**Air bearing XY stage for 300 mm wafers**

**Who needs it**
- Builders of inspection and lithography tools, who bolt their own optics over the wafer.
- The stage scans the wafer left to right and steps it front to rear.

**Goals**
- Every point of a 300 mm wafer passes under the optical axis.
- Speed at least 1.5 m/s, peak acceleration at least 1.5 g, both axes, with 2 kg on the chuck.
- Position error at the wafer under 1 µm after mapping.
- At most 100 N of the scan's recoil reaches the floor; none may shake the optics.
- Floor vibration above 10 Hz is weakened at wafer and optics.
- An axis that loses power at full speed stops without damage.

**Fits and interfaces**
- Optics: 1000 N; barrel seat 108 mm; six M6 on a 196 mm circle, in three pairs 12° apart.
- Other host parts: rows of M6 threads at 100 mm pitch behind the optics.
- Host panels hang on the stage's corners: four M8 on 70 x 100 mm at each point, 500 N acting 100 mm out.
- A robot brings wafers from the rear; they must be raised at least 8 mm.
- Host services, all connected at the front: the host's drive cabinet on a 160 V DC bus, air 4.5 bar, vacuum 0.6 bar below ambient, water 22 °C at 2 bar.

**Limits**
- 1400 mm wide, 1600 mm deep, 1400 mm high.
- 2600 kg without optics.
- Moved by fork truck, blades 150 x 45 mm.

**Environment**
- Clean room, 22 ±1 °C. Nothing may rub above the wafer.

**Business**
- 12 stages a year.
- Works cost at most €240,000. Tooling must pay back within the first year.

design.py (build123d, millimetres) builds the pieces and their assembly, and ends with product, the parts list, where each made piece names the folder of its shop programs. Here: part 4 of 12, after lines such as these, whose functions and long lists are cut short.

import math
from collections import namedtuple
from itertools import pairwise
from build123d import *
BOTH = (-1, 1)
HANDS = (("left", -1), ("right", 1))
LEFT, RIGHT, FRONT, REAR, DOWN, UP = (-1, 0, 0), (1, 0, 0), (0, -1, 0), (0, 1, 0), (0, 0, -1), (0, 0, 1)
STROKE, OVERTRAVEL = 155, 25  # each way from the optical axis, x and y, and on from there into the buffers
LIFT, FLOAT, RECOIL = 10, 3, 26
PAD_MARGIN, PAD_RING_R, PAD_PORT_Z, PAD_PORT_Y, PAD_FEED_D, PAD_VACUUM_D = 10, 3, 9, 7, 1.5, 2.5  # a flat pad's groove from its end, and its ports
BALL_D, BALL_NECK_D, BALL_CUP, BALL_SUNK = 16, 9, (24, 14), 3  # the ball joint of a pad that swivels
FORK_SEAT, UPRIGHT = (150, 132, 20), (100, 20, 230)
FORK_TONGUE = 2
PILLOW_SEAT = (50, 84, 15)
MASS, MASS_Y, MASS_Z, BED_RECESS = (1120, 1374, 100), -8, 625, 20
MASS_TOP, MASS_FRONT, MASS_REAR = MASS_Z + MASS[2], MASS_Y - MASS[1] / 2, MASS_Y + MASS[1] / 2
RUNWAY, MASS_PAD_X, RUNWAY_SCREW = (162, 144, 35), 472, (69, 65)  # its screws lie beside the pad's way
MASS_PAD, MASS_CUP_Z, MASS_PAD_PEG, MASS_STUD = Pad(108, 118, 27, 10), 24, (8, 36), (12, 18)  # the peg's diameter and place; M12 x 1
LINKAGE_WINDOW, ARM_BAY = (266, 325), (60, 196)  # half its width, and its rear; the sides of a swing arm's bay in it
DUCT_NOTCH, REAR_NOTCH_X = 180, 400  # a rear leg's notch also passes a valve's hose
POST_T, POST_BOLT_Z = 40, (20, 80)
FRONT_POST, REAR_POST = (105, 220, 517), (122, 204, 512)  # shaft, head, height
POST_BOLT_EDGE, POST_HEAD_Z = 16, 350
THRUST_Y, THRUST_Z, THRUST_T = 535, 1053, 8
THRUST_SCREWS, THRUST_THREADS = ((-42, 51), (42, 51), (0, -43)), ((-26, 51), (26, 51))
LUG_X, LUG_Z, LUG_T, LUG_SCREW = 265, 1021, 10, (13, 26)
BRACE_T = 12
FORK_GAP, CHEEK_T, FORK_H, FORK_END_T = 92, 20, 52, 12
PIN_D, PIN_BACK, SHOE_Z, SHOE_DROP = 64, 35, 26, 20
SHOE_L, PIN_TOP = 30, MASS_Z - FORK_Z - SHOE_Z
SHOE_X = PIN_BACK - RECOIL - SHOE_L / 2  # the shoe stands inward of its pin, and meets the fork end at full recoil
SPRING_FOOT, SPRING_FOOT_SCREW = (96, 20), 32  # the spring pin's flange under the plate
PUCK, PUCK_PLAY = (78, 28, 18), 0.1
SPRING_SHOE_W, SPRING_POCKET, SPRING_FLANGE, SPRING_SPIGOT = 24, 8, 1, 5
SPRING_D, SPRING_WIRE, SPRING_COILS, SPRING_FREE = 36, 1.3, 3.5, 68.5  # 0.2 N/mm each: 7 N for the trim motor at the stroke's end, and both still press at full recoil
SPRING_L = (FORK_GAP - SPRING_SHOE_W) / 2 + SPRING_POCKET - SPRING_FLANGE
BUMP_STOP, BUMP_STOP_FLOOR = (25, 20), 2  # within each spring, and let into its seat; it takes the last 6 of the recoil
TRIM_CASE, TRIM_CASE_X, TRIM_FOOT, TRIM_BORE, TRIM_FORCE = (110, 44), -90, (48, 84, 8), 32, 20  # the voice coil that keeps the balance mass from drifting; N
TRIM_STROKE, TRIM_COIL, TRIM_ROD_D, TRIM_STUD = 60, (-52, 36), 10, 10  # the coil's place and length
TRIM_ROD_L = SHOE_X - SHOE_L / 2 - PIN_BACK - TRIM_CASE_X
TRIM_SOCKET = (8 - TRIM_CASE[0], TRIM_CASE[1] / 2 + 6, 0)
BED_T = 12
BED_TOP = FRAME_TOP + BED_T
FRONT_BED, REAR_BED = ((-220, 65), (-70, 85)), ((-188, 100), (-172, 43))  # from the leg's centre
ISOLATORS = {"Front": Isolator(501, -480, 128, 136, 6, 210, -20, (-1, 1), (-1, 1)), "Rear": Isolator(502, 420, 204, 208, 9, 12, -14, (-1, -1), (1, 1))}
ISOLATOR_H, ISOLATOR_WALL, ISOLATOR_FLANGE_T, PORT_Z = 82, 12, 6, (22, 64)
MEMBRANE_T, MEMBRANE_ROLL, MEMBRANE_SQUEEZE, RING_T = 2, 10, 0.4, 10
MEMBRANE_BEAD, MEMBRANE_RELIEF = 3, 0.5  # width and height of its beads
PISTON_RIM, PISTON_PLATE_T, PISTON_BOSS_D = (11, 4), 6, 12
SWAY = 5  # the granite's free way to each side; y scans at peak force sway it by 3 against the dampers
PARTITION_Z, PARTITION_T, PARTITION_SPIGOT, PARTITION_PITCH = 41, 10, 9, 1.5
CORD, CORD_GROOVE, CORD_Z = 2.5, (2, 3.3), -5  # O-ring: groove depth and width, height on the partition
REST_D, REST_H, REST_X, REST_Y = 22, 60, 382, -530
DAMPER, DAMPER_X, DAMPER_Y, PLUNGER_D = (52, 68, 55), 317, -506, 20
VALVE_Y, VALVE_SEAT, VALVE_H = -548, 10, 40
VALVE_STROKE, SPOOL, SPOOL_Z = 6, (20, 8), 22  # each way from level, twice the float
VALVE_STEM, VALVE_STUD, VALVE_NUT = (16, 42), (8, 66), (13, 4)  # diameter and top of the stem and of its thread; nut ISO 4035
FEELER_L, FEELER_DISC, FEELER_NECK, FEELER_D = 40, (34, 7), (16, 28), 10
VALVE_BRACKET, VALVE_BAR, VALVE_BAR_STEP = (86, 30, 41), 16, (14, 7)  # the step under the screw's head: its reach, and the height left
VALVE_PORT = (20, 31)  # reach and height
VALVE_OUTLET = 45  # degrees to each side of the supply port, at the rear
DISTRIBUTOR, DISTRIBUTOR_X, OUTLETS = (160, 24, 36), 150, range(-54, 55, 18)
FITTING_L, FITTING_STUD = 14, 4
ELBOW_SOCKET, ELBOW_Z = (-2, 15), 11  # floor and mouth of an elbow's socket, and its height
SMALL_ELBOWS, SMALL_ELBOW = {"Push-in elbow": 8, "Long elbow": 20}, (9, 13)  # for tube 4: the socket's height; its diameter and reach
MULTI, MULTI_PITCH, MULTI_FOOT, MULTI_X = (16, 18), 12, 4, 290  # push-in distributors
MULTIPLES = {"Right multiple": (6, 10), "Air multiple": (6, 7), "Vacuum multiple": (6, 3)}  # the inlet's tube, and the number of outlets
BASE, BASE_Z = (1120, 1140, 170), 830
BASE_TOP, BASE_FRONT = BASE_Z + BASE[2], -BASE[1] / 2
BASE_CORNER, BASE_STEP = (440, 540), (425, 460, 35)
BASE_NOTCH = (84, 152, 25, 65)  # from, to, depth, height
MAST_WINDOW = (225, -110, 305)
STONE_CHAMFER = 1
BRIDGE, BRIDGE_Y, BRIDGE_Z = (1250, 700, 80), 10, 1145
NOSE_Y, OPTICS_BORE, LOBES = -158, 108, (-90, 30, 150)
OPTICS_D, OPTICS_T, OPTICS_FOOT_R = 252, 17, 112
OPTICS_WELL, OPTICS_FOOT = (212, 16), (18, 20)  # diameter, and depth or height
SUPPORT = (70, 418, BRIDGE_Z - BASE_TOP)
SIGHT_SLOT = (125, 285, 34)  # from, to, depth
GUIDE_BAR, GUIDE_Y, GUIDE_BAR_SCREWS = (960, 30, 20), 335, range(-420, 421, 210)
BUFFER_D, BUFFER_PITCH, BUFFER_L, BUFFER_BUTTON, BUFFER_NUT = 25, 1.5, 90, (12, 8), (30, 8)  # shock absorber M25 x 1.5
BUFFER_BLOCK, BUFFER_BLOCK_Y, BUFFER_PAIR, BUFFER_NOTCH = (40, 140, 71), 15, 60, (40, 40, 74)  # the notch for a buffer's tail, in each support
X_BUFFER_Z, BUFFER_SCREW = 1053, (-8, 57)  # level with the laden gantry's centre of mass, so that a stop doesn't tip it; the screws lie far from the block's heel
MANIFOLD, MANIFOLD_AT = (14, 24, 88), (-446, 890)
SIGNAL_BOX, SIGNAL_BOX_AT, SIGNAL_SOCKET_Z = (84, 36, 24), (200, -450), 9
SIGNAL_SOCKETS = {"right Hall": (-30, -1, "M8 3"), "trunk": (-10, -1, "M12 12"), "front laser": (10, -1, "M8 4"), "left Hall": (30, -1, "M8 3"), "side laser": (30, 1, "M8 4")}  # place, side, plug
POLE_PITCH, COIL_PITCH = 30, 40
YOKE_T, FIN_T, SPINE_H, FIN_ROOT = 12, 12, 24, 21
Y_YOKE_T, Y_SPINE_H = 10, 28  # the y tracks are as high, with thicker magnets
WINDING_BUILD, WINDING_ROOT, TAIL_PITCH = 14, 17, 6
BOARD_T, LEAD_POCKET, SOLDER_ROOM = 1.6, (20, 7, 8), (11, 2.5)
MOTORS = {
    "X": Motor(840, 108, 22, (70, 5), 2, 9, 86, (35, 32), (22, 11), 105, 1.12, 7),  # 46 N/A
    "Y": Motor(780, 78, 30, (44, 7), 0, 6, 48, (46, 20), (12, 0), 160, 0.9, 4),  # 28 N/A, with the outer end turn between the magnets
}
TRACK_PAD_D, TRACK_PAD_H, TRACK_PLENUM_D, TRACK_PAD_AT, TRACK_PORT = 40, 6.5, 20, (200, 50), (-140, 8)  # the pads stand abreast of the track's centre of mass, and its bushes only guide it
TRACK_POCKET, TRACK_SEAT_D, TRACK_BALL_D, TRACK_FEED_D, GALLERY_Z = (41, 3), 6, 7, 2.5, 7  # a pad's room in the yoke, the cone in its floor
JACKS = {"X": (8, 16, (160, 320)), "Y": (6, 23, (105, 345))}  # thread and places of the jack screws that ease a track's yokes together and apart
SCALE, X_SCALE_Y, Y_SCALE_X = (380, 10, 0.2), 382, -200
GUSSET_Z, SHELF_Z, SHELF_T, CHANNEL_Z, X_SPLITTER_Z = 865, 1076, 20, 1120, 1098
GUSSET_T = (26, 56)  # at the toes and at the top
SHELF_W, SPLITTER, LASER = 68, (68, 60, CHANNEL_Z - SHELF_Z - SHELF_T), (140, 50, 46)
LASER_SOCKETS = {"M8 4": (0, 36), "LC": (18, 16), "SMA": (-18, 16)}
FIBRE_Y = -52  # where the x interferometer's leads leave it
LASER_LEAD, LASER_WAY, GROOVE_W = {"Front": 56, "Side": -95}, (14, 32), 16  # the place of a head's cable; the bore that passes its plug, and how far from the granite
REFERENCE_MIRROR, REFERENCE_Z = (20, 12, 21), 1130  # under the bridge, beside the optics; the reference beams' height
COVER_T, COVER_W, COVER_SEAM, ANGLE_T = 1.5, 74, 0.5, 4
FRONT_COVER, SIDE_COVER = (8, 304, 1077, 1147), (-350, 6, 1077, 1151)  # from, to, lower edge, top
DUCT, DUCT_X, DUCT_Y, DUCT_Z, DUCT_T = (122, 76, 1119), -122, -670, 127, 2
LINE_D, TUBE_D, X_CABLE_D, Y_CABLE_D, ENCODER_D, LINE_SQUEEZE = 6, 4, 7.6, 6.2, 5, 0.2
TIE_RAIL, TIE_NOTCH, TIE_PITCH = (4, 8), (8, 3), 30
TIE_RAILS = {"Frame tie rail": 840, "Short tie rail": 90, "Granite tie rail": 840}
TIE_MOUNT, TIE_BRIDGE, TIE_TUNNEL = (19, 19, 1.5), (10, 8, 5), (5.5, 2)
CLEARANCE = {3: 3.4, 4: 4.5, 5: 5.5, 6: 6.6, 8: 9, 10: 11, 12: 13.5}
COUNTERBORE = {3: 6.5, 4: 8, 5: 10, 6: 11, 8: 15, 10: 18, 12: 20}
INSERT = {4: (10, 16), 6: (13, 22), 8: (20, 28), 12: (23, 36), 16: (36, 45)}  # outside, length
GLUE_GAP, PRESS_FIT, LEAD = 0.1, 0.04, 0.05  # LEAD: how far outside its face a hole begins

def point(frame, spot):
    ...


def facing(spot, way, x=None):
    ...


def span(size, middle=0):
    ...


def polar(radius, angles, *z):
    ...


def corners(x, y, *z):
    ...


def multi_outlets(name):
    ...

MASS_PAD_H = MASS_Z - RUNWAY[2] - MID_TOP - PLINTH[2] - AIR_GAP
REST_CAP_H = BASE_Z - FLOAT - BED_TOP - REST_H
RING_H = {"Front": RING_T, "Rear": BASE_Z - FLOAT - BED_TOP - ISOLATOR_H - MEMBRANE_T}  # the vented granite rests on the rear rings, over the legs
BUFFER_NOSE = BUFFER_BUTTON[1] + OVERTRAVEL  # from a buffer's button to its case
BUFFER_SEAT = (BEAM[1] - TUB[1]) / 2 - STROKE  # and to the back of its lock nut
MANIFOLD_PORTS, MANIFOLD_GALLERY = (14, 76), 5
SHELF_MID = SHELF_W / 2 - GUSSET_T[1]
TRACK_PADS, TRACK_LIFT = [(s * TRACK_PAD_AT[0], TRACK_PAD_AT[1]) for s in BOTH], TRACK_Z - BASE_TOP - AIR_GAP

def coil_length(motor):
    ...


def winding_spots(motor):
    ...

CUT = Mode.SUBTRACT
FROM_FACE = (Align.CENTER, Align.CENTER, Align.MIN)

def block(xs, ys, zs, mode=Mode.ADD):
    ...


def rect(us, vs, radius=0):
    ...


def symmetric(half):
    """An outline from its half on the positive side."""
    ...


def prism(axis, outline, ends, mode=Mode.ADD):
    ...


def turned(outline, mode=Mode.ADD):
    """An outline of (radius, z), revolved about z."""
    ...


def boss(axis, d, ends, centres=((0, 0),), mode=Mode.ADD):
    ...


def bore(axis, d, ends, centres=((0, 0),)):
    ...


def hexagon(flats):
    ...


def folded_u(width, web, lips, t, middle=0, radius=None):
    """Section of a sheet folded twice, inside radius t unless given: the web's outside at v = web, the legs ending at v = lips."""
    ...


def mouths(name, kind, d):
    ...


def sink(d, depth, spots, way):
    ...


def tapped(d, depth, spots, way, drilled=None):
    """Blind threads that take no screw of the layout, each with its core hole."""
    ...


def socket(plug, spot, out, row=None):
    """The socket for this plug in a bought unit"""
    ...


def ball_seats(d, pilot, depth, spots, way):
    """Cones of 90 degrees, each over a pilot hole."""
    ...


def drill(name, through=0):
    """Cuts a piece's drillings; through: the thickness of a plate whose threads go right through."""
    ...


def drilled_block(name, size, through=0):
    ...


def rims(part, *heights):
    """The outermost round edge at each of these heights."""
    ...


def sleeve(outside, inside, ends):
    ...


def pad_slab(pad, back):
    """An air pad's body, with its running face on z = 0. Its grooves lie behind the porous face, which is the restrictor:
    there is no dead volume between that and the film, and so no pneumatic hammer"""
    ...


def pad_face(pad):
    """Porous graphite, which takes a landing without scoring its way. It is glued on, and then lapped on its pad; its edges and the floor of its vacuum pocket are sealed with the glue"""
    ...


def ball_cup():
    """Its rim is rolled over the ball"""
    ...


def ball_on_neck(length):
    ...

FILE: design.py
def make_fork_seat():
    length, width, thick = FORK_SEAT
    with BuildPart() as part:
        block((FORK_END_T - length, FORK_END_T), span(width), (-thick, 0))
        block((FORK_END_T - length, 0), span(FORK_GAP), (0, FORK_TONGUE))  # locates cheeks and end
        drill("Fork seat")
    return part.part


def make_seat_upright():
    return drilled_block("Seat upright", UPRIGHT)


def make_pillow_seat():
    return drilled_block("Pillow seat", PILLOW_SEAT)


# ======== Balance mass


def make_mass_pad():
    """Of steel, so that 2450 N crown it by a quarter of its film at most. It swivels on a ball stud, which sets its height so that all four bear; the peg keeps it from turning"""
    (cup_d, cup_h), (peg_d, peg_x) = BALL_CUP, MASS_PAD_PEG
    with BuildPart() as part:
        pad_slab(MASS_PAD, MASS_PAD.height)
        boss("Z", peg_d, (PAD_PORT_Z, round(MASS_PAD_H) + 5), [(peg_x, 0)])
        bore("Z", cup_d, (MASS_CUP_Z - cup_h, MASS_PAD.height))
        drill("Mass pad")
    return part.part


def make_mass_pad_face():
    return pad_face(MASS_PAD)


MASS_STUD_SEAT = MASS_PAD_H - MASS_CUP_Z + BALL_SUNK


def make_mass_stud():
    with BuildPart() as part:
        ball_on_neck(MASS_STUD_SEAT)
        prism("Z", hexagon(13), (MASS_STUD_SEAT - 12, MASS_STUD_SEAT - 8))
        boss("Z", MASS_STUD[0], (MASS_STUD_SEAT - 8, MASS_STUD_SEAT + MASS_STUD[1]))
        prism("Z", hexagon(18), (MASS_STUD_SEAT - 6, MASS_STUD_SEAT))  # its lock nut
    return part.part


def make_mass_cup():
    return ball_cup()


def make_fork_cheek():
    length, horn = 132, 92
    with BuildPart() as part:
        prism("Y", [(0, 0), (0, FORK_H), (-40, FORK_H, 5), (-40, horn), (-62, horn), (-62, FORK_H, 5), (-length, FORK_H), (-length, 0)], span(CHEEK_T))
        bore("Y", 5, span(CHEEK_T), [(-x, 9) for x in range(46, 100, 16)])  # M5, for cable clips
        bore("Y", 8, span(CHEEK_T), [(-51, 76)])  # M8: shipping screws clamp the pin here
        drill("Fork cheek")
    return part.part


def make_fork_end():
    with BuildPart() as part:
        half = FORK_GAP / 2 + CHEEK_T + 2
        prism("X", symmetric([(half, 0), (half, FORK_H), (30, FORK_H), (22, FORK_H - 6, 8)]), (0, FORK_END_T))
        prism("X", [(-42, -1), (42, -1), (42, 36, 8), (-42, 36, 8)], (0, FORK_END_T), CUT)
        drill("Fork end")
    return part.part


def bed_recess(side):
    """Clears a rear isolator's bed."""
    return rect((side * 292, side * (MASS[0] / 2 + 30)), (303, 545), 20)


def make_balance_plate():
    half, thick = MASS[0] / 2, MASS[2]
    with BuildPart() as part:
        leg_notches = [(half, -580), (260, -580, 12), (260, -378, 12), (half, -378), (half, 391), (REAR_NOTCH_X, 391, 12), (REAR_NOTCH_X, 556, 10), (half, 556)]
        prism("Z", symmetric([(half, MASS_FRONT), *leg_notches, (half, MASS_REAR)]), (0, thick))
        prism("Z", rect(span(DUCT_NOTCH, DUCT_X), (MASS_FRONT - 20, -580), 10), (0, thick), CUT)
        bay = [(ARM_BAY[0], -420, 12), (ARM_BAY[0], -510, 12), (ARM_BAY[1], -510, 12), (ARM_BAY[1], -400, 25)]
        prism("Z", symmetric([*bay, (LINKAGE_WINDOW[0], -280, 25), (*LINKAGE_WINDOW, 25)]), (0, thick), CUT)  # the linkage's window
        for s in BOTH:
            prism("Z", bed_recess(s), (thick - BED_RECESS, thick), CUT)
            tapped(16, 32, [(s * half, MASS_Y + k * 351, thick / 2) for k in BOTH], (-s, 0, 0))  # lifting points
            tapped(16, 32, [(k * 375, MASS_Y + s * MASS[1] / 2, thick / 2) for k in BOTH], (0, -s, 0))
        drill("Balance plate")
    return part.part


def make_runway():
    return drilled_block("Runway", RUNWAY)


def make_guide_pin():
    over_fork = FORK_H - SHOE_Z + 2
    with BuildPart() as part:
        boss("Z", PIN_D, (over_fork, PIN_TOP))
        block(span(SHOE_L, SHOE_X), span(FORK_GAP - 1), (-SHOE_DROP, over_fork))
        for s in BOTH:  # the pucks run in these ways, which also keep the mass from lifting
            block(span(SHOE_L, SHOE_X), (s * ((FORK_GAP - PUCK_PLAY) / 2 - PUCK[2]), s * FORK_GAP), span(PUCK[1] + 0.6), CUT)
        tapped(6, TRIM_STUD + 2, [(SHOE_X - SHOE_L / 2, 0, 0)], RIGHT)  # for the trim motor's rod
        drill("Guide pin")
    return part.part


def make_spring_pin():
    """Its flange is wide along the recoil, and so takes a bump stop's blow without prising its screws"""
    shoe, foot, under = SPRING_SHOE_W / 2, SPRING_FOOT[0] / 2, PIN_TOP - SPRING_FOOT[1]
    with BuildPart() as part:
        prism("X", symmetric([(shoe, -SPRING_D / 2 - 4), (shoe, under, 10), (foot, under), (foot, PIN_TOP)]), span(PIN_D))
        for s in BOTH:
            bore("Y", SPRING_D + 1, (s * (SPRING_SHOE_W / 2 - SPRING_POCKET), s * SPRING_SHOE_W / 2))
        drill("Spring pin")
    return part.part


def make_guide_puck():
    """Runs dry, and guides the balance mass against drift and yaw"""
    with BuildPart() as part:
        block(span(PUCK[0], SHOE_X), span(PUCK[1]), (0, PUCK[2]))
        drill("Guide puck")
    return part.part


def make_trim_motor():
    """Keeps the common centre of balance mass and gantry still, as the Hall boards and the read heads report it. So it works against drift and the soft springs only, and leaves the recoil free"""
    (length, side), (middle, coil_l), floor = TRIM_CASE, TRIM_COIL, FORK_TONGUE - SHOE_Z
    with BuildPart() as part:
        prism("X", rect(span(side), span(side), 4), (-length, 0))
        block((-TRIM_FOOT[0], 0), span(TRIM_FOOT[1]), (floor, floor + TRIM_FOOT[2]))
        bore("X", TRIM_BORE, span(TRIM_STROKE + coil_l, middle))
        bore("X", TRIM_ROD_D + 2, (middle, 0))
        boss("Y", 12, (TRIM_BORE / 2 + 1, TRIM_SOCKET[1]), [TRIM_SOCKET[::2]])
        socket("M8", TRIM_SOCKET, REAR)
        drill("Trim motor")
    return part.part


def make_trim_motor_rod():
    middle, coil_l = TRIM_COIL
    with BuildPart() as part:
        boss("X", TRIM_BORE - 2, span(coil_l, middle))
        boss("X", TRIM_ROD_D, (middle, TRIM_ROD_L))
        boss("X", 6, (0, TRIM_ROD_L + TRIM_STUD))
        prism("X", hexagon(13), (TRIM_ROD_L - 6, TRIM_ROD_L))
    return part.part


def make_spring_seat():
    with BuildPart() as part:
        boss("Z", SPRING_D + 4, (0, SPRING_FLANGE))
        boss("Z", SPRING_D - 2 * SPRING_WIRE - 0.8, (0, SPRING_SPIGOT))
        chamfer(rims(part, SPRING_SPIGOT), 0.5)
        bore("Z", BUMP_STOP[0] + 3, (BUMP_STOP_FLOOR, SPRING_SPIGOT))  # the bump stop has room to bulge
        drill("Spring seat")
    return part.part


def make_bump_stop():
    with BuildPart() as part:
        turned([(0, 0), (BUMP_STOP[0] / 2, 0), (BUMP_STOP[0] / 2, BUMP_STOP[1], 2), (0, BUMP_STOP[1])])
        drill("Bump stop")
    return part.part


def make_centring_spring():
    """The room that its coils take"""
    return sleeve(SPRING_D, SPRING_D - 2 * SPRING_WIRE, (0, SPRING_L))


def reaction_post(name, size, side, way, face):
    """side: its hand along x; way: the direction of its head along y; face: the y of its outer edge."""
    shaft, head, height = size
    jaw, middle = span(66, THRUST_Z - MASS_Z), abs(face) - THRUST_Y
    outline = [(0, 0), (shaft, 0), (shaft, POST_HEAD_Z, 15), (middle + 32, POST_HEAD_Z), (middle + 32, jaw[0]), (middle - 56, jaw[0], 9), (middle - 56, jaw[1], 9), (head, jaw[1]), (head, height), (0, height, 45)]
    with BuildPart() as part:
        prism("X", [(way * p[0], *p[1:]) for p in outline], (0, side * POST_T))
        tapped(5, 10, [(0, way * 26, z) for z in (150, 176)], (side, 0, 0))  # for cable clips
        if way < 0:
            tapped(8, 12, [(side * POST_T, y - middle, height - 13) for y, _ in THRUST_THREADS], (-side, 0, 0))
        sink(6, POST_T, mouths(name, "thread", 6), (-side, 0, 0))  # these go through, to hold it on the mill
        drill(name)
    return part.part


def make_front_post_left():
    return reaction_post("Front post left", FRONT_POST, -1, 1, MASS_FRONT)


def make_front_post_right():
    return reaction_post("Front post right", FRONT_POST, 1, 1, MASS_FRONT)


def make_rear_post_left():
    return reaction_post("Rear post left", REAR_POST, -1, -1, MASS_REAR)


def make_rear_post_right():
    return reaction_post("Rear post right", REAR_POST, 1, -1, MASS_REAR)


def make_thrust_plate():
    with BuildPart() as part:
        prism("X", symmetric([(50, -52, 4), (66, 4, 150), (50, 60, 4)]), (0, THRUST_T))
        bore("X", 8, (0, THRUST_T), THRUST_THREADS)  # M8
        drill("Thrust plate")
    return part.part


def make_brace():
    run, rise, end = MASS[0] / 2 - LUG_SCREW[1] - LUG_X, LUG_Z - MASS_TOP - LUG_SCREW[1], 19
    with BuildPart() as part:
        prism("Y", [(-end, -end, 3), (end - 2, -end, 20), (run + end, rise - end + 2, 20), (run + end, rise + end, 3), (run - end + 2, rise + end, 20), (-end, end - 2, 20)], span(BRACE_T))
        drill("Brace", BRACE_T)
    return part.part


def make_brace_lug():
    with BuildPart() as part:
        prism("X", [(0, 0), (42, 0), (42, 6), (LUG_T, 6), (LUG_T, 36), (0, 36)], span(42))
        drill("Brace lug")
    return part.part


# ======== Isolation


def isolator_bed(name, side, xs, ys):
    with BuildPart() as part:
        prism("Z", rect([side * x for x in xs], ys, 6), (0, BED_T))
        drill(name, BED_T)
    return part.part


def make_front_bed_left():
    return isolator_bed("Front bed left", -1, *FRONT_BED)


def make_front_bed_right():
    return isolator_bed("Front bed right", 1, *FRONT_BED)


def make_rear_bed_left():
    return isolator_bed("Rear bed left", -1, *REAR_BED)


def make_rear_bed_right():
    return isolator_bed("Rear bed right", 1, *REAR_BED)


def isolator_radii(end):
    """Outside, load chamber, the partition's thread, damping chamber and piston."""
    outer = ISOLATORS[end].d / 2
    upper = outer - ISOLATOR_WALL
    return outer, upper, upper - 2, upper - 6, upper - MEMBRANE_ROLL


def isolator_ports(end):
    iso = ISOLATORS[end]
    return (iso.link, PORT_Z[0]), (iso.link, PORT_Z[1]), (iso.supply, PORT_Z[0])


def isolator_body(end):
    """A load chamber over a damping chamber, joined outside by a throttle and a loop of hose."""
    (outer, upper, screwed, lower, _), flange = isolator_radii(end), ISOLATORS[end].flange
    seat, relief, top = PARTITION_Z, PARTITION_Z + 2 * PARTITION_PITCH, PARTITION_Z + PARTITION_T
    with BuildPart() as part:
        prism("Z", rect(span(flange), span(flange), 6), (0, ISOLATOR_FLANGE_T))
        boss("Z", 2 * outer, (0, ISOLATOR_H))
        chamfer(rims(part, ISOLATOR_H), 0.5)
        turned([(0, 8), (lower, 8, 2), (lower, seat - 2), (lower + 0.7, seat), (0, seat)], CUT)  # damping chamber, with the O-ring's lead-in
        turned([(0, seat), (screwed, seat), (screwed, top), (upper, top + 2), (upper, ISOLATOR_H - 1), (upper + 1, ISOLATOR_H), (0, ISOLATOR_H)], CUT)
        bore("Z", 2 * screwed + 0.5, (seat, relief))  # thread relief
        for angle, z in isolator_ports(end):
            inward = polar(-1, [angle], 0)[0]
            sink(14, 1, polar(outer, [angle], z), inward)
            tapped(6, 9, polar(outer, [angle], z), inward, outer - lower + 2)
        drill(f"{end} isolator body")
    return part.part


def partition(end):
    """Screwed into the body down to its shoulder, with a pin spanner"""
    _, _, screwed, lower, _ = isolator_radii(end)
    with BuildPart() as part:
        boss("Z", 2 * screwed, (0, PARTITION_T))
        boss("Z", 2 * lower - 0.1, (-PARTITION_SPIGOT, 0))
        chamfer(rims(part, -PARTITION_SPIGOT, 0, PARTITION_T), 1)
        turned(rect((lower - CORD_GROOVE[0], lower), span(CORD_GROOVE[1], CORD_Z)), CUT)
        turned([(0, -PARTITION_SPIGOT), (lower - 8, -PARTITION_SPIGOT), (lower - 8, 4, 2), (0, 4)], CUT)
        sink(5, 5, polar(lower - 4, (0, 180), PARTITION_T), DOWN)
    return part.part


def seal_bore(end):
    return round(2 * (isolator_radii(end)[3] - CORD_GROOVE[0]))


def o_ring(inside, cord):
    with BuildPart() as part:
        Torus((inside + cord) / 2, cord / 2)
    return part.part

def membrane(end):
    """Its fold rolls in the gap between piston and wall. Only its two beads are squeezed: one round the plate's boss, one within the ring's screws"""
    outer, t, hole = ISOLATORS[end].d / 2, MEMBRANE_T, PISTON_BOSS_D / 2 + 0.5
    fold, relief = outer - ISOLATOR_WALL - MEMBRANE_ROLL / 2, MEMBRANE_RELIEF
    centre, rim = hole + MEMBRANE_BEAD, outer - ISOLATOR_WALL + MEMBRANE_BEAD
    under = [(centre, 0), (centre + relief, relief), (fold - t, relief), (fold - t, 2 * t, 1.5), (fold + t, 2 * t, 1.5), (fold + t, 0)]
    over = [(rim + relief, t - relief), (rim, t), (fold + 2 * t, t), (fold + 2 * t, 3 * t, 1.5 + t), (fold - 2 * t, 3 * t, 1.5 + t), (fold - 2 * t, t)]
    with BuildPart() as part:
        turned([(hole, 0), *under, (outer - 2, 0), (outer - 2, t - relief), *over, (hole, t)])
        drill(f"{end} membrane")
    return part.part


def piston(end):
    rim, height = isolator_radii(end)[4], BASE_Z - BED_TOP - ISOLATOR_H - MEMBRANE_T
    with BuildPart() as part:
        turned([(0, 0), (rim, 0, 2), (rim, PISTON_RIM[1]), (0, PISTON_RIM[1])])
        boss("Z", 2 * (rim - PISTON_RIM[0]), (0, height))
        chamfer(rims(part, height), 1)
        drill(f"{end} piston")
    return part.part


def piston_plate(end):
    """Squeezes the membrane against the piston, as far as its boss lets it"""
    rim = isolator_radii(end)[4]
    with BuildPart() as part:
        turned([(0, -PISTON_PLATE_T), (rim, -PISTON_PLATE_T), (rim, MEMBRANE_SQUEEZE, 2), (0, MEMBRANE_SQUEEZE)])
        boss("Z", PISTON_BOSS_D, (0, MEMBRANE_T))
        chamfer(rims(part, -PISTON_PLATE_T), 0.5)
        drill(f"{end} piston plate")
    return part.part


def clamp_ring(end):
    """Its skirt lands on the body and so sets the membrane's squeeze; its lip catches the piston's rim at the top of the stroke, and leaves it free to sway."""
    outer, upper, _, _, rim = isolator_radii(end)
    with BuildPart() as part:
        boss("Z", 2 * outer, (-MEMBRANE_T, RING_H[end]))
        chamfer(rims(part, RING_H[end]), 0.5)
        bore("Z", 2 * (rim - PISTON_RIM[0] + SWAY), (-MEMBRANE_T, RING_H[end]))
        roof = PISTON_RIM[1] + FLOAT
        turned([(0, -MEMBRANE_T), (outer - 1.5, -MEMBRANE_T), (outer - 1.5, -MEMBRANE_SQUEEZE), (upper, -MEMBRANE_SQUEEZE, 1), (upper, roof), (0, roof)], CUT)
        drill(f"{end} clamp ring")
    return part.part


def make_front_isolator_body():
    return isolator_body("Front")


def make_rear_isolator_body():
    return isolator_body("Rear")


def make_front_partition():
    return partition("Front")


def make_rear_partition():
    return partition("Rear")


def make_front_partition_seal():
    return o_ring(seal_bore("Front"), CORD)


def make_rear_partition_seal():
    return o_ring(seal_bore("Rear"), CORD)


def make_front_membrane():
    return membrane("Front")


def make_rear_membrane():
    return membrane("Rear")


def make_front_piston():
    return piston("Front")


def make_rear_piston():
    return piston("Rear")


def make_front_piston_plate():
    return piston_plate("Front")


def make_rear_piston_plate():
    return piston_plate("Rear")


def make_front_clamp_ring():
    return clamp_ring("Front")


def make_rear_clamp_ring():
    return clamp_ring("Rear")


def spacer(outside, inside, length):
    with BuildPart() as part:
        boss("Z", outside, (0, length))
        chamfer(rims(part, 0, length), 0.5)
        bore("Z", inside, (0, length))
    return part.part


def make_rest_post():
    return spacer(REST_D, CLEARANCE[8], REST_H)


def make_rest_cap():
    return drilled_block("Rest cap", (24, 24, REST_CAP_H))


def make_damper():
    with BuildPart() as part:
        prism("Z", rect(span(DAMPER[0]), span(DAMPER[1]), 8), (0, DAMPER[2]))
        bore("Z", PLUNGER_D + 2 * SWAY + 2, (20, DAMPER[2]))
        drill("Damper")
    return part.part


def make_damper_plunger():
    with BuildPart() as part:
        turned([(0, 0), (14, 0), (14, -14), (PLUNGER_D / 2, -22), (PLUNGER_D / 2, -70), (0, -70)])
        chamfer(rims(part, 0, -70), 0.5)
        drill("Damper plunger")
    return part.part


def valve_bar(hand, side):
    with BuildPart() as part:
        block((-side * 7, side * 294), span(VALVE_BAR), (0, VALVE_BAR))
        block(span(2 * VALVE_BAR_STEP[0]), span(VALVE_BAR), (VALVE_BAR_STEP[1], VALVE_BAR), CUT)
        drill(f"Valve bar {hand}")
    return part.part


def make_valve_bar_left():
    return valve_bar("left", -1)


def make_valve_bar_right():
    return valve_bar("right", 1)


def make_valve_bracket():
    width, depth, height = VALVE_BRACKET
    with BuildPart() as part:
        prism("Y", symmetric([(width / 2, 0, 4), (width / 2, height), (width / 2 - 10, height), (width / 2 - 10, VALVE_SEAT, 5)]), span(depth))
        drill("Valve bracket")
    return part.part


def make_valve_spacer():
    return drilled_block("Valve spacer", (56, 28, VALVE_SEAT))


def make_level_valve():
    with BuildPart() as part:
        block(span(56), span(28), (0, 6))
        block(span(26), span(26), (0, VALVE_H))
        boss("X", 8, (-18, 0), [(-6, VALVE_H - 6)])  # the vent's throttle screw
        with Locations(*(facing((0, 0, VALVE_PORT[1]), way) for way in polar(1, (90, *span(2 * VALVE_OUTLET, 90)), 0))):
            Cylinder(5.5, VALVE_PORT[0], align=FROM_FACE)  # supply and two outlets, of which a rear valve comes with one blanked
        for angle, tube in ((90, TUBE_D), *((a, LINE_D) for a in span(2 * VALVE_OUTLET, 90))):
            sink(tube, 8, polar(VALVE_PORT[0], [angle], VALVE_PORT[1]), polar(-1, [angle], 0)[0])
        bore("Z", VALVE_STEM[0], (SPOOL_Z, VALVE_H))
        bore("Z", SPOOL[0], span(SPOOL[1] + 2 * VALVE_STROKE, SPOOL_Z))
        drill("Level valve")
    return part.part


def make_valve_spool():
    """The valve's own spring holds the feeler against the granite: it fills the isolators when low, and vents them when high"""
    with BuildPart() as part:
        boss("Z", SPOOL[0] - 0.1, span(SPOOL[1], SPOOL_Z))
        boss("Z", VALVE_STEM[0] - 0.1, (SPOOL_Z, VALVE_STEM[1]))
        boss("Z", VALVE_STUD[0], (SPOOL_Z, VALVE_STUD[1]))
    return part.part


def make_valve_feeler():
    """Turned by its disc on the valve's stem, it trims the float height, and a nut locks it. Its tip slides under the granite as that sways."""
    with BuildPart() as part:
        for d, top in (FEELER_DISC, FEELER_NECK, (FEELER_D, FEELER_L)):
            boss("Z", d, (0, top))
        chamfer(rims(part, 0, FEELER_DISC[1], FEELER_NECK[1]), 0.5)
        fillet(rims(part, FEELER_L), 2)
        tapped(VALVE_STUD[0], 20, [(0, 0, 0)], UP)
    return part.part


def nut(d, flats, height):
    with BuildPart() as part:
        prism("Z", hexagon(flats), (0, height))
        bore("Z", d, (0, height))
    return part.part


def make_feeler_nut():
    return nut(VALVE_STUD[0], *VALVE_NUT)


def make_air_distributor():
    """Feeds the three level valves and the four mass pads"""
    length, depth, height = DISTRIBUTOR
    with BuildPart() as part:
        block(span(length), (0, depth), span(height))
        drill("Air distributor")
        sink(3, depth / 2, [(x, depth, 0) for x in OUTLETS], FRONT)
    return part.part


def straight_fitting(stud_d, tube):
    with BuildPart() as part:
        boss("Z", stud_d, (-FITTING_STUD, 0))
        prism("Z", hexagon(tube + 6), (0, FITTING_L))
        bore("Z", tube / 2 + 0.5, (-FITTING_STUD, FITTING_L))
        bore("Z", tube, (2, FITTING_L))
    return part.part


def make_push_in_fitting():
    return straight_fitting(5, 4)


def make_hose_fitting():
    return straight_fitting(6, 6)


def multi_inlet(name):
    return multi_outlets(name)[0] - MULTI_PITCH, 0, MULTI[1] / 2


def push_in_multiple(name):
    """One tube goes in at the end, and tubes 4 leave at the top"""
    (width, height), (end, _, level), outlets = MULTI, multi_inlet(name), [(x, 0) for x in multi_outlets(name)]
    with BuildPart() as part:
        block((end, -end), span(width), (0, height - 3))
        block((end, -end), (0, width / 2 + 10), (0, MULTI_FOOT))
        boss("Z", 9, (0, height), outlets)
        bore("X", MULTIPLES[name][0], (end, end + 8), [(0, level)])
        bore("X", 5, (end + 8, -end - 4), [(0, level)])
        bore("Z", 4, (level, height), outlets)
        drill(name)
    return part.part


def make_right_multiple():
    return push_in_multiple("Right multiple")


def make_air_multiple():
    return push_in_multiple("Air multiple")


def make_vacuum_multiple():
    return push_in_multiple("Vacuum multiple")


def elbow(needle=False):
    """Push-in elbow for tube 6, its M6 thread toward -z and its mouth toward +x."""
    with BuildPart() as part:
        boss("Z", 6, (-5, 0))
        prism("Z", hexagon(10), (0, 4))
        turned([(0, 4), (5, 4), (5, 18, 2), (0, 18)])
        boss("X", 12, (-3, ELBOW_SOCKET[1]), [(0, ELBOW_Z)])
        if needle:
            prism("Z", hexagon(7), (18, 20))
            boss("Z", 4, (18, 23))
        bore("Z", 3.4, (-5, ELBOW_Z))
        bore("X", 6, ELBOW_SOCKET, [(0, ELBOW_Z)])
    return part.part


def make_elbow():
    return elbow()


def make_throttle():
    return elbow(needle=True)


def make_beam_elbow():
    return elbow()


def small_elbow(name):
    """Swivelling push-in elbow for tube 4, its M5 thread toward -z and its mouth toward +x"""
    height, (d, reach) = SMALL_ELBOWS[name], SMALL_ELBOW
    with BuildPart() as part:
        boss("Z", 5, (-FITTING_STUD, 0))
        prism("Z", hexagon(8), (0, 3))
        turned([(0, 3), (3.5, 3), (3.5, height + 5, 1.5), (0, height + 5)])
        boss("X", d, (-2, reach), [(0, height)])
        bore("Z", 2.5, (-FITTING_STUD, height))
        bore("X", TUBE_D, (-1.5, reach), [(0, height)])
    return part.part


def make_push_in_elbow():
    return small_elbow("Push-in elbow")


def make_long_elbow():
    return small_elbow("Long elbow")


def tie_rail(name):
    """Stands on its notched edge; a cable tie passes through any notch"""
    length, (thick, height) = TIE_RAILS[name], TIE_RAIL
    with BuildPart() as part:
        with BuildSketch(Plane.XZ):
            Rectangle(length, height, align=(Align.CENTER, Align.MIN))
            with GridLocations(TIE_PITCH, 0, length // TIE_PITCH, 1):
                RectangleRounded(TIE_NOTCH[0], 2 * TIE_NOTCH[1], 1, mode=CUT)
        extrude(amount=thick / 2, both=True)
    return part.part


def make_frame_tie_rail():
    return tie_rail("Frame tie rail")


def make_short_tie_rail():
    return tie_rail("Short tie rail")


def make_granite_tie_rail():
    return tie_rail("Granite tie rail")


def make_tie_mount():
    with BuildPart() as part:
        Box(*TIE_MOUNT, align=FROM_FACE)
        Box(*TIE_BRIDGE, align=FROM_FACE)
        block(span(TIE_TUNNEL[0]), span(TIE_MOUNT[1]), (TIE_MOUNT[2], TIE_MOUNT[2] + TIE_TUNNEL[1]), CUT)
    return part.part


# ======== Granite


def base_notch(side):
    """Gives a hand room under a track, at the front (-1) or at the rear (1)."""
    return rect([-side * x for x in BASE_NOTCH[:2]], (BASE[2] - BASE_NOTCH[3], BASE[2] + 20), 8)


def make_base():
    half_x, half_y, thick = BASE[0] / 2, BASE[1] / 2, BASE[2]
    (corner_x, corner_y), wing = BASE_CORNER, (BRIDGE_Y, BRIDGE_Y + SUPPORT[1])
    side = [(half_x, -corner_y), (half_x, wing[0]), (BRIDGE[0] / 2, wing[0]), (BRIDGE[0] / 2, wing[1]), (half_x, wing[1]), (half_x, corner_y)]
    with BuildPart() as part:
        prism("Z", symmetric([(corner_x, -half_y), (corner_x, -corner_y), *side, (corner_x, corner_y), (corner_x, half_y)]), (0, thick))
        across = part.edges().filter_by(Axis.X).group_by(Axis.Y)
        chamfer(part.edges().filter_by(Axis.Y) + across[0] + across[-1], STONE_CHAMFER)
        for i, j in corners(1, 1):
            block((i * BASE_STEP[0], i * half_x), (j * BASE_STEP[1], j * half_y), (thick - BASE_STEP[2], thick), CUT)  # clears the posts' heads
        prism("Z", rect(span(2 * MAST_WINDOW[0]), MAST_WINDOW[1:], 20), (0, thick), CUT)
        for s in BOTH:
            prism("Y", base_notch(s), (s * half_y, s * (half_y - BASE_NOTCH[2])), CUT)
        drill("Base")
    return part.part


def optics_bays():
    """They widen the bridge's well under the optics mount's lobes."""
    return lobed(136, 100, 62, 20, tips=20)


def make_bridge():
    half, rear, thick = BRIDGE[0] / 2, BRIDGE_Y + BRIDGE[1], BRIDGE[2]
    with BuildPart() as part:
        prism("Z", symmetric([(112, NOSE_Y, 45), (205, BRIDGE_Y, 90), (half, BRIDGE_Y), (half, rear)]), (0, thick))
        chamfer(part.edges().filter_by(Plane.XY).filter_by_position(Axis.Y, BRIDGE_Y + 1, rear), STONE_CHAMFER)
        bore("Z", OPTICS_BORE + 2, (0, thick))
        bore("Z", OPTICS_WELL[0], (thick - OPTICS_WELL[1], thick))
        prism("Z", optics_bays(), (thick - OPTICS_WELL[1], thick), CUT)
        spare = [(s * x, 683) for s in BOTH for x in (40, 75)]
        bore("Z", CLEARANCE[12], (0, thick), spare)
        bore("Z", COUNTERBORE[12], (thick - 28, thick), spare)
        drill("Bridge")
    return part.part


def buffer_notch(side):
    return rect(span(2 * BUFFER_NOTCH[0], -side * SUPPORT[0] / 2), span(BUFFER_NOTCH[1], BUFFER_BLOCK_Y + BUFFER_PAIR / 2 - BRIDGE_Y), 8)


def support(hand):
    with BuildPart() as part:
        block(span(SUPPORT[0]), (0, SUPPORT[1]), (0, SUPPORT[2]))
        chamfer(part.edges().filter_by(Axis.Z), STONE_CHAMFER)
        block(span(SUPPORT[0]), SIGHT_SLOT[:2], (SUPPORT[2] - SIGHT_SLOT[2], SUPPORT[2]), CUT)  # sight slot at wafer height
        prism("Z", buffer_notch(dict(HANDS)[hand]), (0, BUFFER_NOTCH[2]), CUT)
        drill(f"Support {hand}")
    return part.part


def make_support_left():
    return support("left")


def make_support_right():
    return support("right")


def make_guide_bar():
    with BuildPart() as part:
        Box(*GUIDE_BAR, align=FROM_FACE)
        chamfer(part.edges().filter_by(Axis.X), STONE_CHAMFER)
        drill("Guide bar")
    return part.part


def make_insert(d):
    outside, length = INSERT[d]
    with BuildPart() as part:
        boss("Z", outside - GLUE_GAP, (-length, 0))
        chamfer(rims(part, -length), 0.5)
        bore("Z", d, (3 - length, 0))
    return part.part


def make_buffer_block():
    with BuildPart() as part:
        Box(*BUFFER_BLOCK, align=FROM_FACE)
        bore("X", BUFFER_D, span(BUFFER_BLOCK[0]), [(y, X_BUFFER_Z - BASE_TOP) for y in span(BUFFER_PAIR)])  # M25 x 1.5
        drill("Buffer block")
    return part.part


BUFFER_PISTON = span(8, BUFFER_NOSE + 20)


def make_buffer():
    with BuildPart() as part:
        boss("Z", BUFFER_D, (BUFFER_NOSE, BUFFER_NOSE + BUFFER_L))
        prism("Z", hexagon(BUFFER_NUT[0]), (BUFFER_SEAT - BUFFER_NUT[1], BUFFER_SEAT))  # its lock nut
        bore("Z", 8, (BUFFER_NOSE, BUFFER_PISTON[0]))
        bore("Z", 16, (BUFFER_PISTON[0], BUFFER_PISTON[1] + OVERTRAVEL + 1))
    return part.part


def make_buffer_rod():
    with BuildPart() as part:
        turned([(0, 0), (BUFFER_BUTTON[0] / 2, 0, 1), (BUFFER_BUTTON[0] / 2, BUFFER_BUTTON[1]), (0, BUFFER_BUTTON[1])])
        boss("Z", 7.9, (0, BUFFER_PISTON[0]))
        boss("Z", 15.9, BUFFER_PISTON)
    return part.part


def make_scale():
    return drilled_block("Scale", SCALE)


def make_signal_box():
    with BuildPart() as part:
        Box(*SIGNAL_BOX, align=FROM_FACE)
        for x, side, plug in SIGNAL_SOCKETS.values():
            socket(plug, (x, side * SIGNAL_BOX[1] / 2, SIGNAL_SOCKET_Z), (0, side, 0))
        drill("Signal box")
    return part.part


def make_air_manifold():
    thick, width, height = MANIFOLD
    with BuildPart() as part:
        block((0, thick), span(width), (0, height))
        tapped(6, 6, [(thick, 0, z) for z in MANIFOLD_PORTS], LEFT, thick - MANIFOLD_GALLERY)
        drill("Air manifold")
    return part.part


# ======== Bridge fittings and interferometers


def lobed(reach, width, waist, radius, tips=6):
    """Outline of three lobes with a hollow between each two."""
    outline = []
    for a in LOBES:
        ends = [point(Rot(0, 0, a), (reach, s * width / 2, 0)) for s in BOTH]
        outline += [*((e.X, e.Y, tips) for e in ends), *polar(waist, [a + 60], radius)]
    return outline


def make_optics_foot():
    return spacer(OPTICS_FOOT[0], CLEARANCE[6], OPTICS_FOOT[1])


def make_optics_mount():
    with BuildPart() as part:
        prism("Z", lobed(OPTICS_D / 2 + 4, 88, 62, 50), (0, OPTICS_T))
        boss("Z", OPTICS_D, (0, OPTICS_T), mode=Mode.INTERSECT)
        bore("Z", OPTICS_BORE, (0, OPTICS_T))
        bore("Z", 6, (0, OPTICS_T), polar(98, [a + s * 6 for a in LOBES for s in BOTH]))  # M6, for the lens barrel
        for a in LOBES:  # M5, for the screws that nudge it into line
            tapped(5, 7, polar(OPTICS_D / 2, [a - 12], OPTICS_T / 2), polar(-1, [a - 12], 0)[0])
        drill("Optics mount")
    return part.part


def make_nose_plate():
    with BuildPart() as part:
        prism("Y", rect(span(168), (-56, 0), 8), (-4, 0))
    return part.part


def make_bridge_strap():
    with BuildPart() as part:
        block(span(40), (-18, 0), (-47, 37))
        drill("Bridge strap")
    return part.part


def make_slot_cover():
    with BuildPart() as part:
        prism("X", [(0, -58, 2), (285, -58, 14), (285, 11, 2), (145, 11, 2), (145, 0), (0, 0, 2)], (0, 2))
        drill("Slot cover")
    return part.part


def make_x_beam_channel():
    length = 405
    with BuildPart() as part:
        block((0, length), span(50), (0, BRIDGE_Z - CHANNEL_Z))
        block((0, length), span(22), (0, 18), CUT)  # the reference beam's way
        bore("Y", 7, (-25, 0), [(259, 13), (279, 13)])
        tapped(3, 6, [(x, -25, 19) for x in (30, 75, 183, 246, 290)], REAR)
        drill("X beam channel")
    return part.part


def make_y_beam_channel():
    ends = (-SPLITTER[1] / 2, NOSE_Y - 12 - BASE_FRONT - SHELF_MID)
    with BuildPart() as part:
        block(span(SPLITTER[0]), ends, (0, BRIDGE_Z - CHANNEL_Z))
        block(span(36), ends, (0, 21), CUT)
        tapped(3, 6, [(SPLITTER[0] / 2, y, 5) for y in (246, 326, 346)], LEFT)
        drill("Y beam channel")
    return part.part


def make_channel_angle():
    with BuildPart() as part:
        prism("X", [(0, 52), (0, 0, 2 * ANGLE_T), (-36, 0), (-36, ANGLE_T), (-ANGLE_T, ANGLE_T, ANGLE_T), (-ANGLE_T, 52)], span(124))
        fillet(part.edges().filter_by(Axis.Y).group_by(Axis.Z)[-1], 8)
        drill("Channel angle")
    return part.part


def make_x_interferometer():
    with BuildPart() as part:
        prism("Y", rect(span(78), (0, 48), 4), (-60, 0))
        block(span(40), (-10, 33), (0, 20))  # the measuring beam leaves here, under the channel
        block(span(40), span(18, 25), (0, REFERENCE_Z - X_SPLITTER_Z + 6))  # and the reference beam here, within it
        bore("X", 8, (-20, -16), [(25, 6), (25, REFERENCE_Z - X_SPLITTER_Z)])
        drill("X interferometer")
    return part.part


def make_y_interferometer():
    reference = REFERENCE_Z - SHELF_Z - SHELF_T
    with BuildPart() as part:
        Box(*SPLITTER, align=FROM_FACE)
        block(span(30), (0, SPLITTER[1] / 2), (0, reference + 6))  # the reference beam leaves here, within the channel
        bore("Y", 8, (SPLITTER[1] / 2 - 4, SPLITTER[1] / 2), [(5, 8), (5, reference)])
        bore("Y", 16, (-SPLITTER[1] / 2, 6 - SPLITTER[1] / 2), [(-10, 12)])
        drill("Y interferometer")
    return part.part


def make_reference_mirror():
    """Faces the end of a beam channel, so that the stage is measured against the bridge at the optics"""
    width, thick, height = REFERENCE_MIRROR
    with BuildPart() as part:
        block(span(width), span(thick), (-height, 0))
    return part.part


def make_laser_head():
    length, width, height = LASER
    with BuildPart() as part:
        prism("X", [(-width / 2, 0), (width / 2, 0), (width / 2, height, 5), (-width / 2, height, 5)], span(length))
        block(span(length + 24), span(width), (0, 5))
        for plug, spot in LASER_SOCKETS.items():
            socket(plug, (-length / 2, *spot), LEFT, REAR)
        drill("Laser head")
    return part.part


GUSSET_H, GUSSET_KNEE, GUSSET_BACK = SHELF_Z - GUSSET_Z, 160, (22, BASE_TOP - GUSSET_Z - 2)  # the back's depth and height where it is cut away
Gusset = namedtuple("Gusset", "outline hinges pocket floor threads")
GUSSETS = {
    "Front": Gusset([(-28, 0), (20, 0), (168, 178, 8), (180, 0), (212, 0), (206, GUSSET_H), (-42, GUSSET_H)], ((193, 62), (189, 148)), rect((-28, 12), (152, 194), 8), -28, ()),
    "Side": Gusset([(-249, 0), (-217, 0), (-205, 178, 8), (-57, 0), (-9, 0), (5, GUSSET_H), (-243, GUSSET_H)], ((-230, 62), (-226, 148)), rect((-228, -118), (182, GUSSET_H + 10), 6), 6 - GUSSET_T[1], ((-217, 196), (-137, 196))),
}
GUSSET_GROOVE = [(0, 0), (-12, 0), (-12, 45), (-40, 85), (-40, 125), (0, 125)]  # leads the laser's cable into its bore, clear of the track


def hinge_notches(hinges):
    return [rect((u + s * 3, u + s * 26), span(10, z), 4.5) for u, z in hinges for s in BOTH]


def gusset(end):
    """Two legs on the granite's flank that thicken toward the shelf; the back is cut away above the granite's top.
    Notches leave two hinges in the slim leg, so that the gusset can grow on the stone."""
    (outline, hinges, pocket, floor, threads), (toe, thick), (back, edge) = GUSSETS[end], GUSSET_T, GUSSET_BACK
    with BuildPart() as part:
        prism("Y", outline, (-thick, 0))
        prism("X", [(0, 0), (0, edge), (-back, edge), (-back, GUSSET_H), (-thick, GUSSET_H), (-thick, GUSSET_KNEE), (-toe, 0)], span(600), Mode.INTERSECT)
        prism("X", GUSSET_GROOVE, span(GROOVE_W, LASER_LEAD[end]), CUT)
        bore("Z", LASER_WAY[0], (GUSSET_GROOVE[-1][1], GUSSET_H), [(LASER_LEAD[end], -LASER_WAY[1])])
        for notch in hinge_notches(hinges):
            prism("Y", notch, (-thick, 0), CUT)
        prism("Y", pocket, (-thick, floor), CUT)
        for u, z in threads:
            tapped(5, 5, [(u, floor, z)], REAR)
        drill(f"{end} gusset")
    return part.part


def make_front_gusset():
    return gusset("Front")


def make_side_gusset():
    return gusset("Side")


def shelf(end, ends):
    with BuildPart() as part:
        block(ends, span(SHELF_W), (0, SHELF_T))
        bore("Z", LASER_WAY[0], (0, SHELF_T), [(LASER_LEAD[end], -LASER_WAY[1] - SHELF_MID)])
        drill(f"{end} shelf")
    return part.part


def make_front_shelf():
    return shelf("Front", (-42, FRONT_COVER[1] - 8))


def make_side_shelf():
    return shelf("Side", (SIDE_COVER[0] + 8, SIDE_COVER[1]))


def laser_cover(size, shut):
    """A hood folded from one sheet, its top at z = 0; shut: the end that a flap closes, 1 or -1."""
    t, drop = COVER_T, size[2] - size[3]
    middle, (open_end, end) = COVER_W / 2 - t, size[:2][::shut]
    prism("X", folded_u(COVER_W, 0, drop, t, middle), (open_end, end - shut * 3 * t))
    root = end - shut * 3 * t
    prism("Y", [(root, 0), (end, 0, 2 * t), (end, drop), (end - shut * t, drop), (end - shut * t, -t, t), (root, -t)], span(COVER_W - 4 * t, middle))
    block((end, end - shut * t), span(COVER_W - 2 * (t + COVER_SEAM), middle), (drop, -3 * t))  # flap and walls close the corners, below the bends' reliefs
    for wall in span(COVER_W - t, middle):
        block((root, end), span(t, wall), (drop, -3 * t))


def make_front_laser_cover():
    with BuildPart() as part:
        laser_cover(FRONT_COVER, 1)
        block((0, 32), (COVER_W - 3 * COVER_T, COVER_W), (-100, 0), CUT)  # passes the beam channel
        block((0, 86), (-COVER_T, 0), (-100, SHELF_Z + 8 - FRONT_COVER[3]), CUT)
        drill("Front laser cover")
    return part.part


def make_side_laser_cover():
    with BuildPart() as part:
        laser_cover(SIDE_COVER, -1)
        prism("Y", rect(span(26, FIBRE_Y), (-100, -28), 8), (COVER_W / 2, COVER_W), CUT)  # lifts off over the interferometer's leads
        block((-141, 10), (-COVER_T, 0), (-100, SHELF_Z + 10 - SIDE_COVER[3]), CUT)
        block(SIDE_COVER[:2], (COVER_W - 2 * COVER_T, COVER_W), (-100, -70), CUT)  # the inner wall clears the punch
        drill("Side laser cover")
    return part.part


# ======== Linear motors


def jack_threads(axis):
    d, y, places = JACKS[axis]
    bore("Z", d, (0, YOKE_T), [(s * x, y) for s in BOTH for x in places])


def make_x_lower_yoke():
    motor, (pocket_d, floor) = MOTORS["X"], TRACK_POCKET
    with BuildPart() as part:
        block(span(motor.length), (0, motor.width), (0, YOKE_T))
        drill("X lower yoke")
        sink(4, YOKE_T, mouths("X lower yoke", "thread", 4), UP)
        jack_threads("X")
        bore("Y", 3, (TRACK_PORT[1], motor.width), [(TRACK_PORT[0], GALLERY_Z)])  # galleries from the port to both pads
        bore("Z", pocket_d, (0, floor), TRACK_PADS)
        ball_seats(TRACK_SEAT_D, TRACK_FEED_D, GALLERY_Z - floor, [(*spot, floor) for spot in TRACK_PADS], UP)
    return part.part


def make_x_upper_yoke():
    motor, top = MOTORS["X"], SPINE_H + YOKE_T
    with BuildPart() as part:
        prism("X", [(0, 0), (motor.spine, 0), (motor.spine, SPINE_H), (motor.width, SPINE_H), (motor.width, top), (0, top)], span(motor.length))
        tapped(6, 12, [(s * 254, 0, 26) for s in BOTH], REAR)
        drill("X upper yoke")
    return part.part


def y_yoke(name):
    block(span(MOTORS["Y"].length), (0, MOTORS["Y"].width), (0, Y_YOKE_T))
    drill(name, Y_YOKE_T)


def make_y_lower_yoke():
    """A track is closed on the bench, along long screws in the back row and against the jack screws, before a coil is in it."""
    with BuildPart() as part:
        y_yoke("Y lower yoke")
        jack_threads("Y")
    return part.part


def make_y_upper_yoke():
    with BuildPart() as part:
        y_yoke("Y upper yoke")
    return part.part


def make_y_spine():
    with BuildPart() as part:
        block(span(MOTORS["Y"].length), (0, MOTORS["Y"].spine), (0, Y_SPINE_H))
        drill("Y spine")
    return part.part


def magnet_row(motor):
    """Poles of alternating sign on a thin carrier"""
    with BuildPart() as part:
        Box(motor.length - 4, motor.magnet[0], 0.5, align=FROM_FACE)
        with GridLocations(POLE_PITCH, 0, motor.length // POLE_PITCH, 1):
            Box(POLE_PITCH - 4, *motor.magnet, align=FROM_FACE)
    return part.part


def make_x_magnet_row():
    return magnet_row(MOTORS["X"])


def make_y_magnet_row():
    return magnet_row(MOTORS["Y"])


def thermistor_x(motor):
    return winding_spots(motor)[-3][0] - COIL_PITCH / 4


def winding_rim(motor, inset=0):
    return rect(span(COIL_PITCH - 2 - 2 * inset), (inset - WINDING_ROOT, motor.fin - 2 - inset), WINDING_BUILD + 3 - inset)


def winding(motor):
    """Wrapped in polyimide film, it is as thick as the fin, so that its whole inner end turn is bonded to both cheeks of the cooled bar.
    At the rated force it runs 40 K over the water. Its two tails are soldered into the link board"""
    with BuildPart() as part:
        prism("Z", winding_rim(motor), span(FIN_T))
        prism("Z", winding_rim(motor, WINDING_BUILD), span(FIN_T), CUT)
        boss("Y", motor.wire, (-FIN_ROOT, 1 - WINDING_ROOT), [(x, 0) for x in span(TAIL_PITCH)])
    return part.part


def make_x_winding():
    return winding(MOTORS["X"])


def make_y_winding():
    return winding(MOTORS["Y"])


def tail_hole(motor):
    return round(motor.wire + 0.24, 1)


def link_board(motor):
    """Joins every third winding into a phase and the phases into a star, and carries the thermistor"""
    with BuildPart() as part:
        Box(coil_length(motor), FIN_T, BOARD_T, align=FROM_FACE)
        bore("Z", tail_hole(motor), (0, BOARD_T), [(x, 0) for middle, _ in winding_spots(motor) for x in span(TAIL_PITCH, middle)])
    return part.part


def make_x_link_board():
    return link_board(MOTORS["X"])


def make_y_link_board():
    return link_board(MOTORS["Y"])

def coil_fin(motor):
    """Epoxy cast round the windings, against the link board"""
    with BuildPart() as part:
        block(span(coil_length(motor)), (BOARD_T - FIN_ROOT, motor.fin), span(FIN_T))
        for room in (span(4, thermistor_x(motor)), span(2 * LEAD_POCKET[0], coil_length(motor) / 2)):
            block(room, (-FIN_ROOT, BOARD_T + 1.5 - FIN_ROOT), span(FIN_T), CUT)
        for middle, _ in winding_spots(motor):
            prism("Z", [(middle + x, *rest) for x, *rest in winding_rim(motor)], span(FIN_T), CUT)
            bore("Y", motor.wire, (-FIN_ROOT, 1 - WINDING_ROOT), [(x, 0) for x in span(TAIL_PITCH, middle)])
    return part.part


def make_x_coil_fin():
    return coil_fin(MOTORS["X"])


def make_y_coil_fin():
    return coil_fin(MOTORS["Y"])
